**Kick-off: magnetic shaker clamp for one microplate**

Laboratories that run our orbital shakers, often inside incubators, need a way to hold a single microplate on the steel platform. They change plates and rearrange the platform many times a week, and they don't want to reach for tools. We want a magnetic clamp that is set down by hand, takes one plate from above and gives it back just as easily. Plan for 1,500 a year. It is a mid-priced accessory, so cost matters, but it must look and clean like laboratory equipment.

**What it must fit**
- Plates to ANSI/SLAS 1: 127.76 x 85.48 mm, within 0.25 mm near the corners, with corner radii of 1.6 to 4.8 mm. Flanges are 2.41, 6.10 or 7.62 mm high. It must grip all three without adjustment.
- A flat steel platform under a 1 mm rubber mat. Four clamps share our small platform, which leaves each a bay of 145 x 117 mm.

**What it must do**
- Hold a plate of up to 300 g still at 300 rpm on a 19 mm orbit.
- Stay put on the mat under a 10 N side push, and stand without rocking.
- Take the plate in with a push of 20 N at most, wherever on the plate the hand presses, and release it with 20 N at most. The clamp must stay on the platform.
- Come off the platform by hand, lifted at one end, with 40 N at most.
- Leave at least 80 mm of each long side of the plate open to fingers or a gripper.
- Weigh no more than 150 g empty, since the shaker's load allowance belongs to the samples.

**Environment**
It works from 4 to 70 °C in humid air. Users wipe it with water, mild detergent or 70% ethanol.

---

**What shaking asks for**

At 300 rpm the platform turns at 31.4 rad/s on a radius of 9.5 mm, so the acceleration is 31.4² x 0.0095 = 9.4 m/s². A 300 g plate then pushes sideways with 2.8 N, in every direction in turn. Plate and a 150 g clamp together need 4.2 N from the mat. These forces are small. The hands set the harder cases: a 10 N side push, 20 N pressing the plate in, and the lift off the platform.

The flange heights are the awkward part. The lowest is 2.41 mm, so a grip that suits every plate must press within about 2 mm of the plate's base.

**A folded tray rather than a block**

A milled aluminium base with separate springs is the obvious rival. At the plate's own footprint and 4 mm thick it weighs 128 x 86 x 4 x 0.0027 = 119 g. Four magnets of 13.5 g bring that to 173 g, over the limit before it has walls or springs. Pocketing would save the mass but add machining. A moulded frame is light, but its springs would stay loaded for days at 70 °C, where plastics creep.

One folded piece of 0.6 mm stainless sheet can be floor, guides and springs together. It has no joints between them to trap liquid.

**Gripping a 2.41 mm flange**

The simplest spring is the end wall itself, leaning inward. If it touches 10 mm up, it passes over a low flange and holds nothing. If it touches near its foot, it has almost no length to bend and is effectively rigid, so a 0.25 mm tolerance either locks or rattles.

So I turn the spring on its side. Each end of each wall is cut free by a relief in the wall's foot and a 0.6 mm slit above. This leaves a leaf 6 mm high that runs from 19 mm off the wall's middle to its end at 42.8 mm. It bends about an upright line, so its stiffness hardly depends on how low the plate touches it.

The leaf's lower corner is folded inward by 23° as a toe. The toe's innermost point is 1 mm above the plate's base, below the top of every flange. Unloaded, opposite toes stand 126.2 mm apart, so a nominal plate pushes each out by (127.76 - 126.2) / 2 = 0.8 mm.

As a plain strip with a rigid root, the leaf gives 3 x 193,000 x 0.108 / 20.3³ = 7.5 N/mm. The wall gives a little too, and I estimate 5.5 N/mm, to be tested. That is 4.3 N a toe. With friction of 0.3, four toes and the plate's weight hold 0.3 x (4 x 4.3 + 2.9) = 6 N across the plate, against the 2.8 N needed. Lengthwise the plate pushes straight against the springs, which give about 0.1 mm.

**Why the sheet must be half hard**

The longest plate presses a toe with about 5 N. Bending at the leaf's root is 6 x 5 x 20.3 / (6 x 0.6²) = 280 MPa, and I estimate 640 MPa at the notch. Soft 304 yields at roughly 250 MPa and would take a set. Half-hard 304 yields at 760 MPa. A tight tray adds about 0.2 mm to the 0.9 mm of travel and brings the notch to 640 x 1.1 / 0.9 = 780 MPa, just past that, so a slight set there is possible and still to be tested. Before release the slit and relief need rounder ends, to bring the notch below yield. Half-hard sheet needs gentler bends, so every inside radius is 0.9 mm, one and a half thicknesses.

**Guiding the plate before the springs touch it**

The end walls lean in to a waist and then flare out as lips. Four tabs on the long sides do the same, with longer tips. After rounding, the waists are 128.5 mm apart and the tabs' knees 86.3 mm. The largest plate corners, 128.01 x 85.73 mm, pass with about 0.5 mm to spare each way. A nominal plate is centred within 0.4 mm a side before it meets the toes.

The feet of walls and tabs stand wider, at 130 x 88 mm, so the bend radii lie outside the plate's base and it lands flat. The corners between walls and tabs are open. The tabs are 13 mm wide and sit near the corners, which leaves 102 mm of each long side free.

**Four pot magnets, and where they stand**

Bare magnet discs would chip on landing and spread their field up into the wells. A pot magnet has a steel cup that leads the flux round to the rim, so both poles face the platform. The rim stands 0.1 mm proud of the magnet and takes the knock.

I choose a bought neodymium pot, 20 mm across and 6 mm high, rated 105 N on bare steel and 80 °C. Through the mat I expect about 20 N each.

Two pots on the centreline would give enough friction, but they would tip. A 20 N push at the plate's long edge acts 33 mm outside their rims and makes 660 N·mm, while their pull resists with only 40 x 10 = 400 N·mm. Four pots on a 68 x 54 mm pattern carry the rims out to 37 mm from the centreline, and 80 N of pull holds them down.

**Room for the screw heads**

Bonding the pots would keep the floor flat. But the bond would live in heat and alcohol, and the shop couldn't check it. An M4 x 6 pan head screw with threadlocker can be checked by torque.

The sheet is too thin to countersink, so the heads stand 3.1 mm above the floor. The floor therefore lies 3.5 mm below two end ledges, joined to them by 40° ramps. The plate stands on about 13 mm of ledge at each end, 0.4 mm above the heads.

The screw has up to 1.4 mm of thread run-out under its head. The 0.6 mm sheet and a 0.8 mm deep countersink in the pot take it up exactly, leaving 4.6 mm of thread engaged.

**Making the tray at 1,500 a year**

A progressive die wouldn't pay at this volume. The blank is laser-cut, the toes are formed, and the rest is folded on a press brake. Bends run both ways across the sheet, so the blank lies at 45° to the grain. Electropolishing then rounds the cut edges that fingers and plates touch. Pots and screws are bought.

**Assembly**

1. Four pots go face down into the brass collets of a fixture, which sets their rims in one plane and takes the screws' torque.
2. The tray is laid on them, with its 4.5 mm holes over the threads.
3. Four screws are driven diagonally, with threadlocker.
4. Each clamp is checked for rocking on a flat plate and tried with the smallest and largest plate gauges.

**Check against the brief**

- *Bay of 145 x 117 mm:* met, at 142 x 97 mm over lips and tabs.
- *Mass of 150 g:* met, at about 132 g without a hand lever for the toes, which may add 18 g at most.
- *80 mm of open side:* met, at 102 mm.
- *All three flanges:* met by geometry, since the toes press 1 mm above the base.
- *Plate held at 300 rpm:* 6 N against 2.8 N across a nominal plate, which shifts about 0.1 mm lengthwise. For the shortest plate with the roundest corners, in the loosest tray, I estimate only about 3 N, too near 2.8 N to rely on. The tray's tolerance must be tightened before release, and the hold tested.
- *Plate in, 20 N:* on a slope of 17°, four toes at 4.3 N need about 12 N. The longest plate in a tight tray needs about 16 N. To be tested, with the push near the plate's middle. Missed near its edges: a push there seats that side only, and the other side needs its own push. Before release the toes need a hand lever that draws them back while the plate goes in, which adds parts, mass and cost, unless the buyer accepts a second push. The model doesn't have this lever yet.
- *Plate out, 20 N:* about 10 N at worst, with 80 N holding the clamp down. To be tested.
- *10 N side push:* 80 N x 0.5 gives 40 N of friction. To be tested on the mat.
- *Lift at one end, 40 N:* tipping about the far rims, (40 x 78 + 40 x 10) / 101.5 = 35 N. To be tested, since it rests on the estimated pull.
- *No rocking:* to be tested on every clamp.
- *4 to 70 °C:* the magnets' 80 °C rating covers the heat. But from 20 to 70 °C a polystyrene plate outgrows the tray by about 127.76 x 50 x 0.000053 = 0.34 mm, which loads the toes further, and cold loosens them. Grip and notch stress at both ends are still to be worked out.
- *Wiping agents:* stainless steel and nickel plate stand them. The threadlocker and the bond inside the pots are to be tested, as are the pots' plated rims and threads in humid air.
- *Looks and cleaning:* not shown. The slits, screw recesses and seams at the pots can hold liquid, so a wiping trial is needed.
- *Cost:* not costed. Tray, pots and assembly have to be quoted before release.

Some weak spots stay open. A side push above the toes' grip shifts a low-flange plate by about 1 mm before the tabs stop it, which the buyer has yet to judge. Tabs and lip ends are no handles: an estimated 15 to 25 N at a tab's tip bends it for good, and the lift takes 35 N. The ledges must be marked as the place to lift. On bare steel, without the mat, the clamp would be very hard to lift. Bleach pits 304 and an autoclave would weaken the magnets, so the instructions must allow only wiping, with water, mild detergent or 70% ethanol.

design.py (build123d, millimetres) builds the pieces and their assembly, and ends with product, the parts list, where each made piece names the folder of its shop programs. Its other words: joins: how the copies of a body hold; order: each copy with the way it comes from, and how far; show: about six seconds of the product at work; limbs: a latch, tab or flap that bends as part of its piece; carries: the load of its use; yearly: how many are made in a year; spec: the ratings, loads, sizes and flows of such a product.

FILE: design.py
"""Magnetic shaker clamp for one microplate: a folded spring tray on four pot magnets."""
from math import atan, cos, pi, radians, sin, tan

from build123d import *

# Tray: z = 0 is the underside of its floor
SHEET, BEND_R = 0.6, 0.9  # half-hard sheet bends on 1.5 thicknesses
NEST_L, NEST_W = 128.4, 86.2  # SBS nest for an ANSI/SLAS 1 microplate, between the walls' waists and the tabs' knees
FOOT_L, FOOT_W = 130, 88  # wider at the ledges, so that the bends lie outside the plate's base
FLOOR_L, FLOOR_W = 92, 88
LEDGE_W = 85.6  # steps in to clear the bends of the tabs
STEP, RAMP_ANGLE = 3.5, 40  # the ledges carry the plate above the screw heads
WALL_H = 10
LIP_L, LIP_FLARE, LIP_CORNER = 8, 52, 3
TAB_X, TAB_W, TAB_H = 57.5, 13, 7
TIP_L, TIP_FLARE, TIP_CORNER = 12, 24, 2
SCREW_PITCH = (68, 54)
SCREW_HOLE = 4.5

# Each end of a wall is slit to a leaf spring, whose toe presses the plate below the top of its lowest flange
LEAF_ROOT, LEAF_TOP = 19, 7  # from the wall's middle, and up its face
SLIT, RELIEF_R = 0.6, 0.7
FOLD_FROM, FOLD_TO = 25, 6.8  # the slanted fold, along the leaf's lower edge and up its end
TOE_ANGLE, TOE_CORNER = 23, 4  # unloaded, the toes stand 0.8 a side inside the plate's length
LEAF_FLEX = 3  # degrees that a leaf gives for the longest plate in the tightest tray

# Pan head screw, ISO 7045
THREAD, THREAD_PITCH = 4, 0.7
SCREW_L = 6
HEAD_D, HEAD_H, HEAD_SIDE, HEAD_EDGE = 8, 3.1, 1.4, 1.2
CROSS_L, CROSS_W, CROSS_DEPTH = 4.4, 1, 2.2

# Pot magnet: a neodymium ring between a steel cup and its threaded bush
POT_D, POT_H, POT_EDGE = 20, 6, 0.5
RIM_BORE, BUSH_D, RECESS = 17, 6, 0.1  # the rim lands before the magnet
COUNTERSINK = 5.6  # with the sheet, it clears the 1.4 of thread run-out under the screw's head

# Profiles along the tray's upper face, from its middle outward
LEDGE_Z = SHEET + STEP
RAMP_FOOT = (FLOOR_L / 2, SHEET)
RAMP_TOP = (FLOOR_L / 2 + STEP / tan(radians(RAMP_ANGLE)), LEDGE_Z)
WALL_FOOT = (FOOT_L / 2, LEDGE_Z)
WAIST = (NEST_L / 2, LEDGE_Z + WALL_H)
LIP_END = (WAIST[0] + LIP_L * sin(radians(LIP_FLARE)), WAIST[1] + LIP_L * cos(radians(LIP_FLARE)))
END_PROFILE = [(0, SHEET), RAMP_FOOT, RAMP_TOP, WALL_FOOT, WAIST, LIP_END]

TAB_FOOT = (FOOT_W / 2, LEDGE_Z)
KNEE = (NEST_W / 2, LEDGE_Z + TAB_H)
TIP_END = (KNEE[0] + TIP_L * sin(radians(TIP_FLARE)), KNEE[1] + TIP_L * cos(radians(TIP_FLARE)))
TAB_PROFILE = [(0, LEDGE_Z), TAB_FOOT, KNEE, TIP_END]

# The wall's inner face: x runs along it, y up it and z outward
LEAN = atan((WALL_FOOT[0] - WAIST[0]) / WALL_H)
WALL_FACE = Plane((WALL_FOOT[0], 0, LEDGE_Z), x_dir=(0, 1, 0), z_dir=(cos(LEAN), 0, sin(LEAN)))
LEAF_LOW = BEND_R * tan(pi / 4 + LEAN / 2)  # where the bend at its foot ends
TOE = [Vector(FOLD_FROM, LEAF_LOW), Vector(LEDGE_W / 2, LEAF_LOW), Vector(LEDGE_W / 2, FOLD_TO)]
LEDGE_END = TAB_X + TAB_W / 2

UPWARD = (Align.CENTER, Align.CENTER, Align.MIN)


def folded_section(profile):
    """The sheet's section under a profile, with one inside radius at every bend."""
    points = [Vector(p) for p in profile]
    with BuildSketch() as section:
        with BuildLine():
            Polyline(points)
            offset(amount=SHEET, side=Side.RIGHT, kind=Kind.INTERSECTION)
        make_face()
        for before, corner, after in zip(points, points[1:], points[2:]):
            upper, lower = section.vertices().sort_by_distance(corner)[:2]
            inner, outer = (upper, lower) if (corner - before).cross(after - corner).Z > 0 else (lower, upper)
            fillet(inner, BEND_R)
            fillet(section.vertices().sort_by_distance(outer.center())[0], BEND_R + SHEET)
    return section.sketch


def folded_toe():
    """A leaf's lower corner, bent inward: the plate slides down its slope."""
    start, corner, end = TOE
    fold = Axis(start - (0, 0, BEND_R), end - start)
    with BuildPart() as toe:
        with BuildSketch() as outline:
            Polygon(*TOE, align=None)
            fillet(outline.vertices().sort_by_distance(corner)[0], TOE_CORNER)
        extrude(amount=SHEET)
        revolve(toe.faces().sort_by_distance((start + end) / 2 + (0, 0, SHEET / 2))[0], fold.reverse(), TOE_ANGLE)
    return toe.part.rotate(fold, TOE_ANGLE)


def make_tray():
    end_section, tab_section, toe = folded_section(END_PROFILE), folded_section(TAB_PROFILE), folded_toe()
    with BuildPart() as tray:
        # A quarter of floor, ramp, ledge, wall and lip
        with BuildSketch(Plane.XZ):
            add(end_section)
        extrude(amount=-FLOOR_W / 2)
        with BuildSketch():
            Polygon((RAMP_FOOT[0], FLOOR_W / 2), (RAMP_TOP[0], LEDGE_W / 2), (FLOOR_L, LEDGE_W / 2), (FLOOR_L, FLOOR_W / 2), align=None)
        extrude(amount=TIP_END[1], both=True, mode=Mode.SUBTRACT)
        fillet(tray.faces().sort_by(Axis.Z)[-1].edges().sort_by(Axis.Y)[-1], LIP_CORNER)
        # The leaf is cut free by a relief in the wall's foot and a slit above it
        with BuildSketch():
            with Locations((LEDGE_END, LEAF_ROOT)):
                RectangleRounded(TAB_W, LEDGE_W, SLIT / 2, align=Align.MIN)
        extrude(amount=LEDGE_Z + SHEET / 4, mode=Mode.SUBTRACT)
        with BuildSketch(WALL_FACE):
            with Locations((LEAF_ROOT, LEAF_LOW)):
                RectangleRounded(LEDGE_W, STEP, RELIEF_R, align=(Align.MIN, Align.MAX))
            with Locations((LEAF_ROOT, LEAF_TOP)):
                SlotOverall(LEDGE_W, SLIT, align=Align.MIN)
            Polygon(*TOE, align=None)
        extrude(amount=SHEET, both=True, mode=Mode.SUBTRACT)
        add(WALL_FACE * toe)
        # Side tab with its flared tip
        with BuildSketch(Plane.YZ.offset(TAB_X)):
            add(tab_section)
        extrude(amount=TAB_W / 2, both=True)
        fillet(tray.faces().sort_by(Axis.Z)[-1].edges().sort_by(SortBy.LENGTH)[:2], TIP_CORNER)
        mirror(about=Plane.XZ)
        mirror(about=Plane.YZ)
        with GridLocations(*SCREW_PITCH, 2, 2):
            Hole(SCREW_HOLE / 2)
    return tray.part


def make_pot_magnet():
    """Stands on its rim at z = 0."""
    with BuildPart() as pot:
        Cylinder(POT_D / 2, POT_H, align=UPWARD)
        chamfer(pot.edges().filter_by(GeomType.CIRCLE), POT_EDGE)
        with BuildSketch():
            Circle(RIM_BORE / 2)
            Circle(BUSH_D / 2, mode=Mode.SUBTRACT)
        extrude(amount=RECESS, mode=Mode.SUBTRACT)
        with Locations((0, 0, POT_H)):
            CounterSinkHole(THREAD / 2, COUNTERSINK / 2, counter_sink_angle=90)  # tapped M4
    return pot.part


def make_screw():
    with BuildPart() as screw:
        with BuildSketch(Plane.XZ) as half:
            with BuildLine():
                Polyline((0, HEAD_H), (0, -SCREW_L), (THREAD / 2, -SCREW_L), (THREAD / 2, 0), (HEAD_D / 2, 0), (HEAD_D / 2, HEAD_SIDE))
                TangentArc((0, HEAD_H), (HEAD_D / 2, HEAD_SIDE), tangent=(1, 0))
            make_face()
            fillet(half.vertices().sort_by(Axis.Y)[-2], HEAD_EDGE)
        revolve(axis=Axis.Z)
        # Cross recess
        for plane in (Plane.XZ, Plane.YZ):
            with BuildSketch(plane):
                Polygon((-CROSS_L / 2, HEAD_H), (-CROSS_W / 2, HEAD_H - CROSS_DEPTH), (CROSS_W / 2, HEAD_H - CROSS_DEPTH), (CROSS_L / 2, HEAD_H), align=None)
            extrude(amount=CROSS_W / 2, both=True, mode=Mode.SUBTRACT)
    return screw.part


if __name__ == "__main__":
    pot, screw = make_pot_magnet(), make_screw()
    places = GridLocations(*SCREW_PITCH, 2, 2).locations
    assembly = Compound(children=[
        Pos(0, 0, POT_H) * make_tray(),  # Tray-1
        *[place * pot for place in places],  # Pot magnet
        *[place * Pos(0, 0, POT_H + SHEET) * screw for place in places],  # Screw
    ])

POTS, SCREWS = ([f"{name}-{n}" for n in (1, 2, 3, 4)] for name in ("Pot magnet", "Screw"))
LEAVES = {"front left leaf": (-1, -1), "rear left leaf": (-1, 1), "front right leaf": (1, -1), "rear right leaf": (1, 1)}
ON_LEDGE = [TAB_X, 0, POT_H + LEDGE_Z]
UNDER_LEDGE = [TAB_X, 0, POT_H + STEP]


def leaf_spring(name, sx, sy):
    """A leaf swings outward about its root, an upright line in the wall."""
    root = WALL_FACE.from_local_coords((LEAF_ROOT + RELIEF_R, (LEAF_LOW + LEAF_TOP) / 2, SHEET / 2))
    xs, ys = sorted([sx * TAB_X, sx * LIP_END[0]]), sorted([sy * root.Y, sy * KNEE[0]])
    return {"name": name, "of": "Tray-1", "box": [[xs[0], ys[0], LEDGE_Z + SHEET / 2], [xs[1], ys[1], LEDGE_Z + LEAF_TOP + SLIT / 2]],
            "at": [sx * root.X, sy * root.Y, root.Z], "axis": [sy * sin(LEAN), 0, -sx * sy * cos(LEAN)], "range": [0, LEAF_FLEX]}


product = {
    "name": "Magnetic shaker clamp for one microplate",
    "yearly": 1500,
    "pieces": {
        # The sheet is 304 in half-hard temper (yield 760 MPa); soft sheet would take a set
        "Tray": {"folder": "tray", "material": "stainless steel 304", "finish": "polished stainless steel"},
        "Pot magnet": {"bought": f"pot magnet {POT_D} x {POT_H}, M{THREAD} through thread, countersunk mouth, neodymium, 105 N, 80 C",
                       "material": "neodymium magnet in a steel cup", "finish": "nickel", "grams": 13.5,
                       "threads": [{"male": False, "d": THREAD, "pitch": THREAD_PITCH, "from": [0, 0, POT_H - (COUNTERSINK - THREAD) / 2], "to": [0, 0, 0]}]},
        "Screw": {"bought": f"ISO7045 M{THREAD}x{SCREW_L}", "material": "stainless steel 304", "finish": "stainless steel"},
    },
    "joins": [[fixing, pot, "glue"] for fixing, pot in zip(SCREWS, POTS)],  # medium-strength threadlocker
    "limbs": [leaf_spring(name, *sides) for name, sides in LEAVES.items()],
    "order": [
        {"put": POTS},  # gripped in the brass collets of a fixture, which take the screws' torque
        {"put": ["Tray-1"], "from": [0, 0, 1], "travel": 20},
        {"put": SCREWS, "from": [0, 0, 1], "travel": 25},
    ],
    "show": [{"move": dict.fromkeys(LEAVES, flex), "seconds": 1.5} for flex in (LEAF_FLEX, 0, LEAF_FLEX, 0)],
    "carries": [{"on": ["Tray-1"], "newtons": 25}],  # a 300 g plate and the push that seats it
    "spec": {
        "size": [142, 97, 28], "grams": 132,
        "mates": [["Tray-1", "SBS nest"]],
        "wetted": [], "meets": ["water", "ethanol"], "range_c": [4, 70], "rpm": 300,  # of the shaker, on a 19 mm orbit
        "loads": [{"on": "Tray-1", "newtons": 10, "way": [0, 1, 0], "at": [TAB_X, KNEE[0], POT_H + KNEE[1]]}],  # a side push on the seated plate
        # Each pot pulls about 20 N through a 1 mm rubber mat.
        # Each toe presses 1 above the plate's base with 4.3 N (5.5 N/mm), so flanges 2.41, 6.10 and 7.62 high feel alike.
        # At a friction of 0.3 the toes and the weight of a 300 g plate hold 6 N; shaking asks for 2.8.
        "acts": [
            {"act": "set the clamp on the platform", "mate": "steel shaker platform with rubber mat", "from": 10, "to": 0,
             "grip": "Tray-1", "at": UNDER_LEDGE, "hold": "platform", "by": POTS,
             "curve": [[10, -2], [5, -4], [2, -15], [1, -30], [0, -80]], "source": "worked"},
            # In both plate acts the hand grips the plate's long sides, and the magnets hold the tray
            {"act": "plate in nest", "mate": "SBS plate", "from": 19, "to": 0, "at": ON_LEDGE, "hold": "platform", "by": list(LEAVES),
             "curve": [[19, 0], [3.5, 0], [1.1, 11], [0.8, 5], [0, 5]], "source": "worked"},
            {"act": "plate out of nest", "mate": "SBS plate", "from": 0, "to": 19, "at": ON_LEDGE, "hold": "platform", "by": list(LEAVES),
             "curve": [[0, 6], [0.8, 6], [1.1, 1], [19, 1]], "source": "worked"},
            {"act": "peel the clamp off the platform", "mate": "steel shaker platform with rubber mat", "from": 0, "to": 10,
             "grip": "Tray-1", "at": UNDER_LEDGE, "hold": "platform", "by": POTS,
             "curve": [[0, 35], [1, 18], [3, 8], [10, 3]], "source": "worked"},
        ],
    },
}
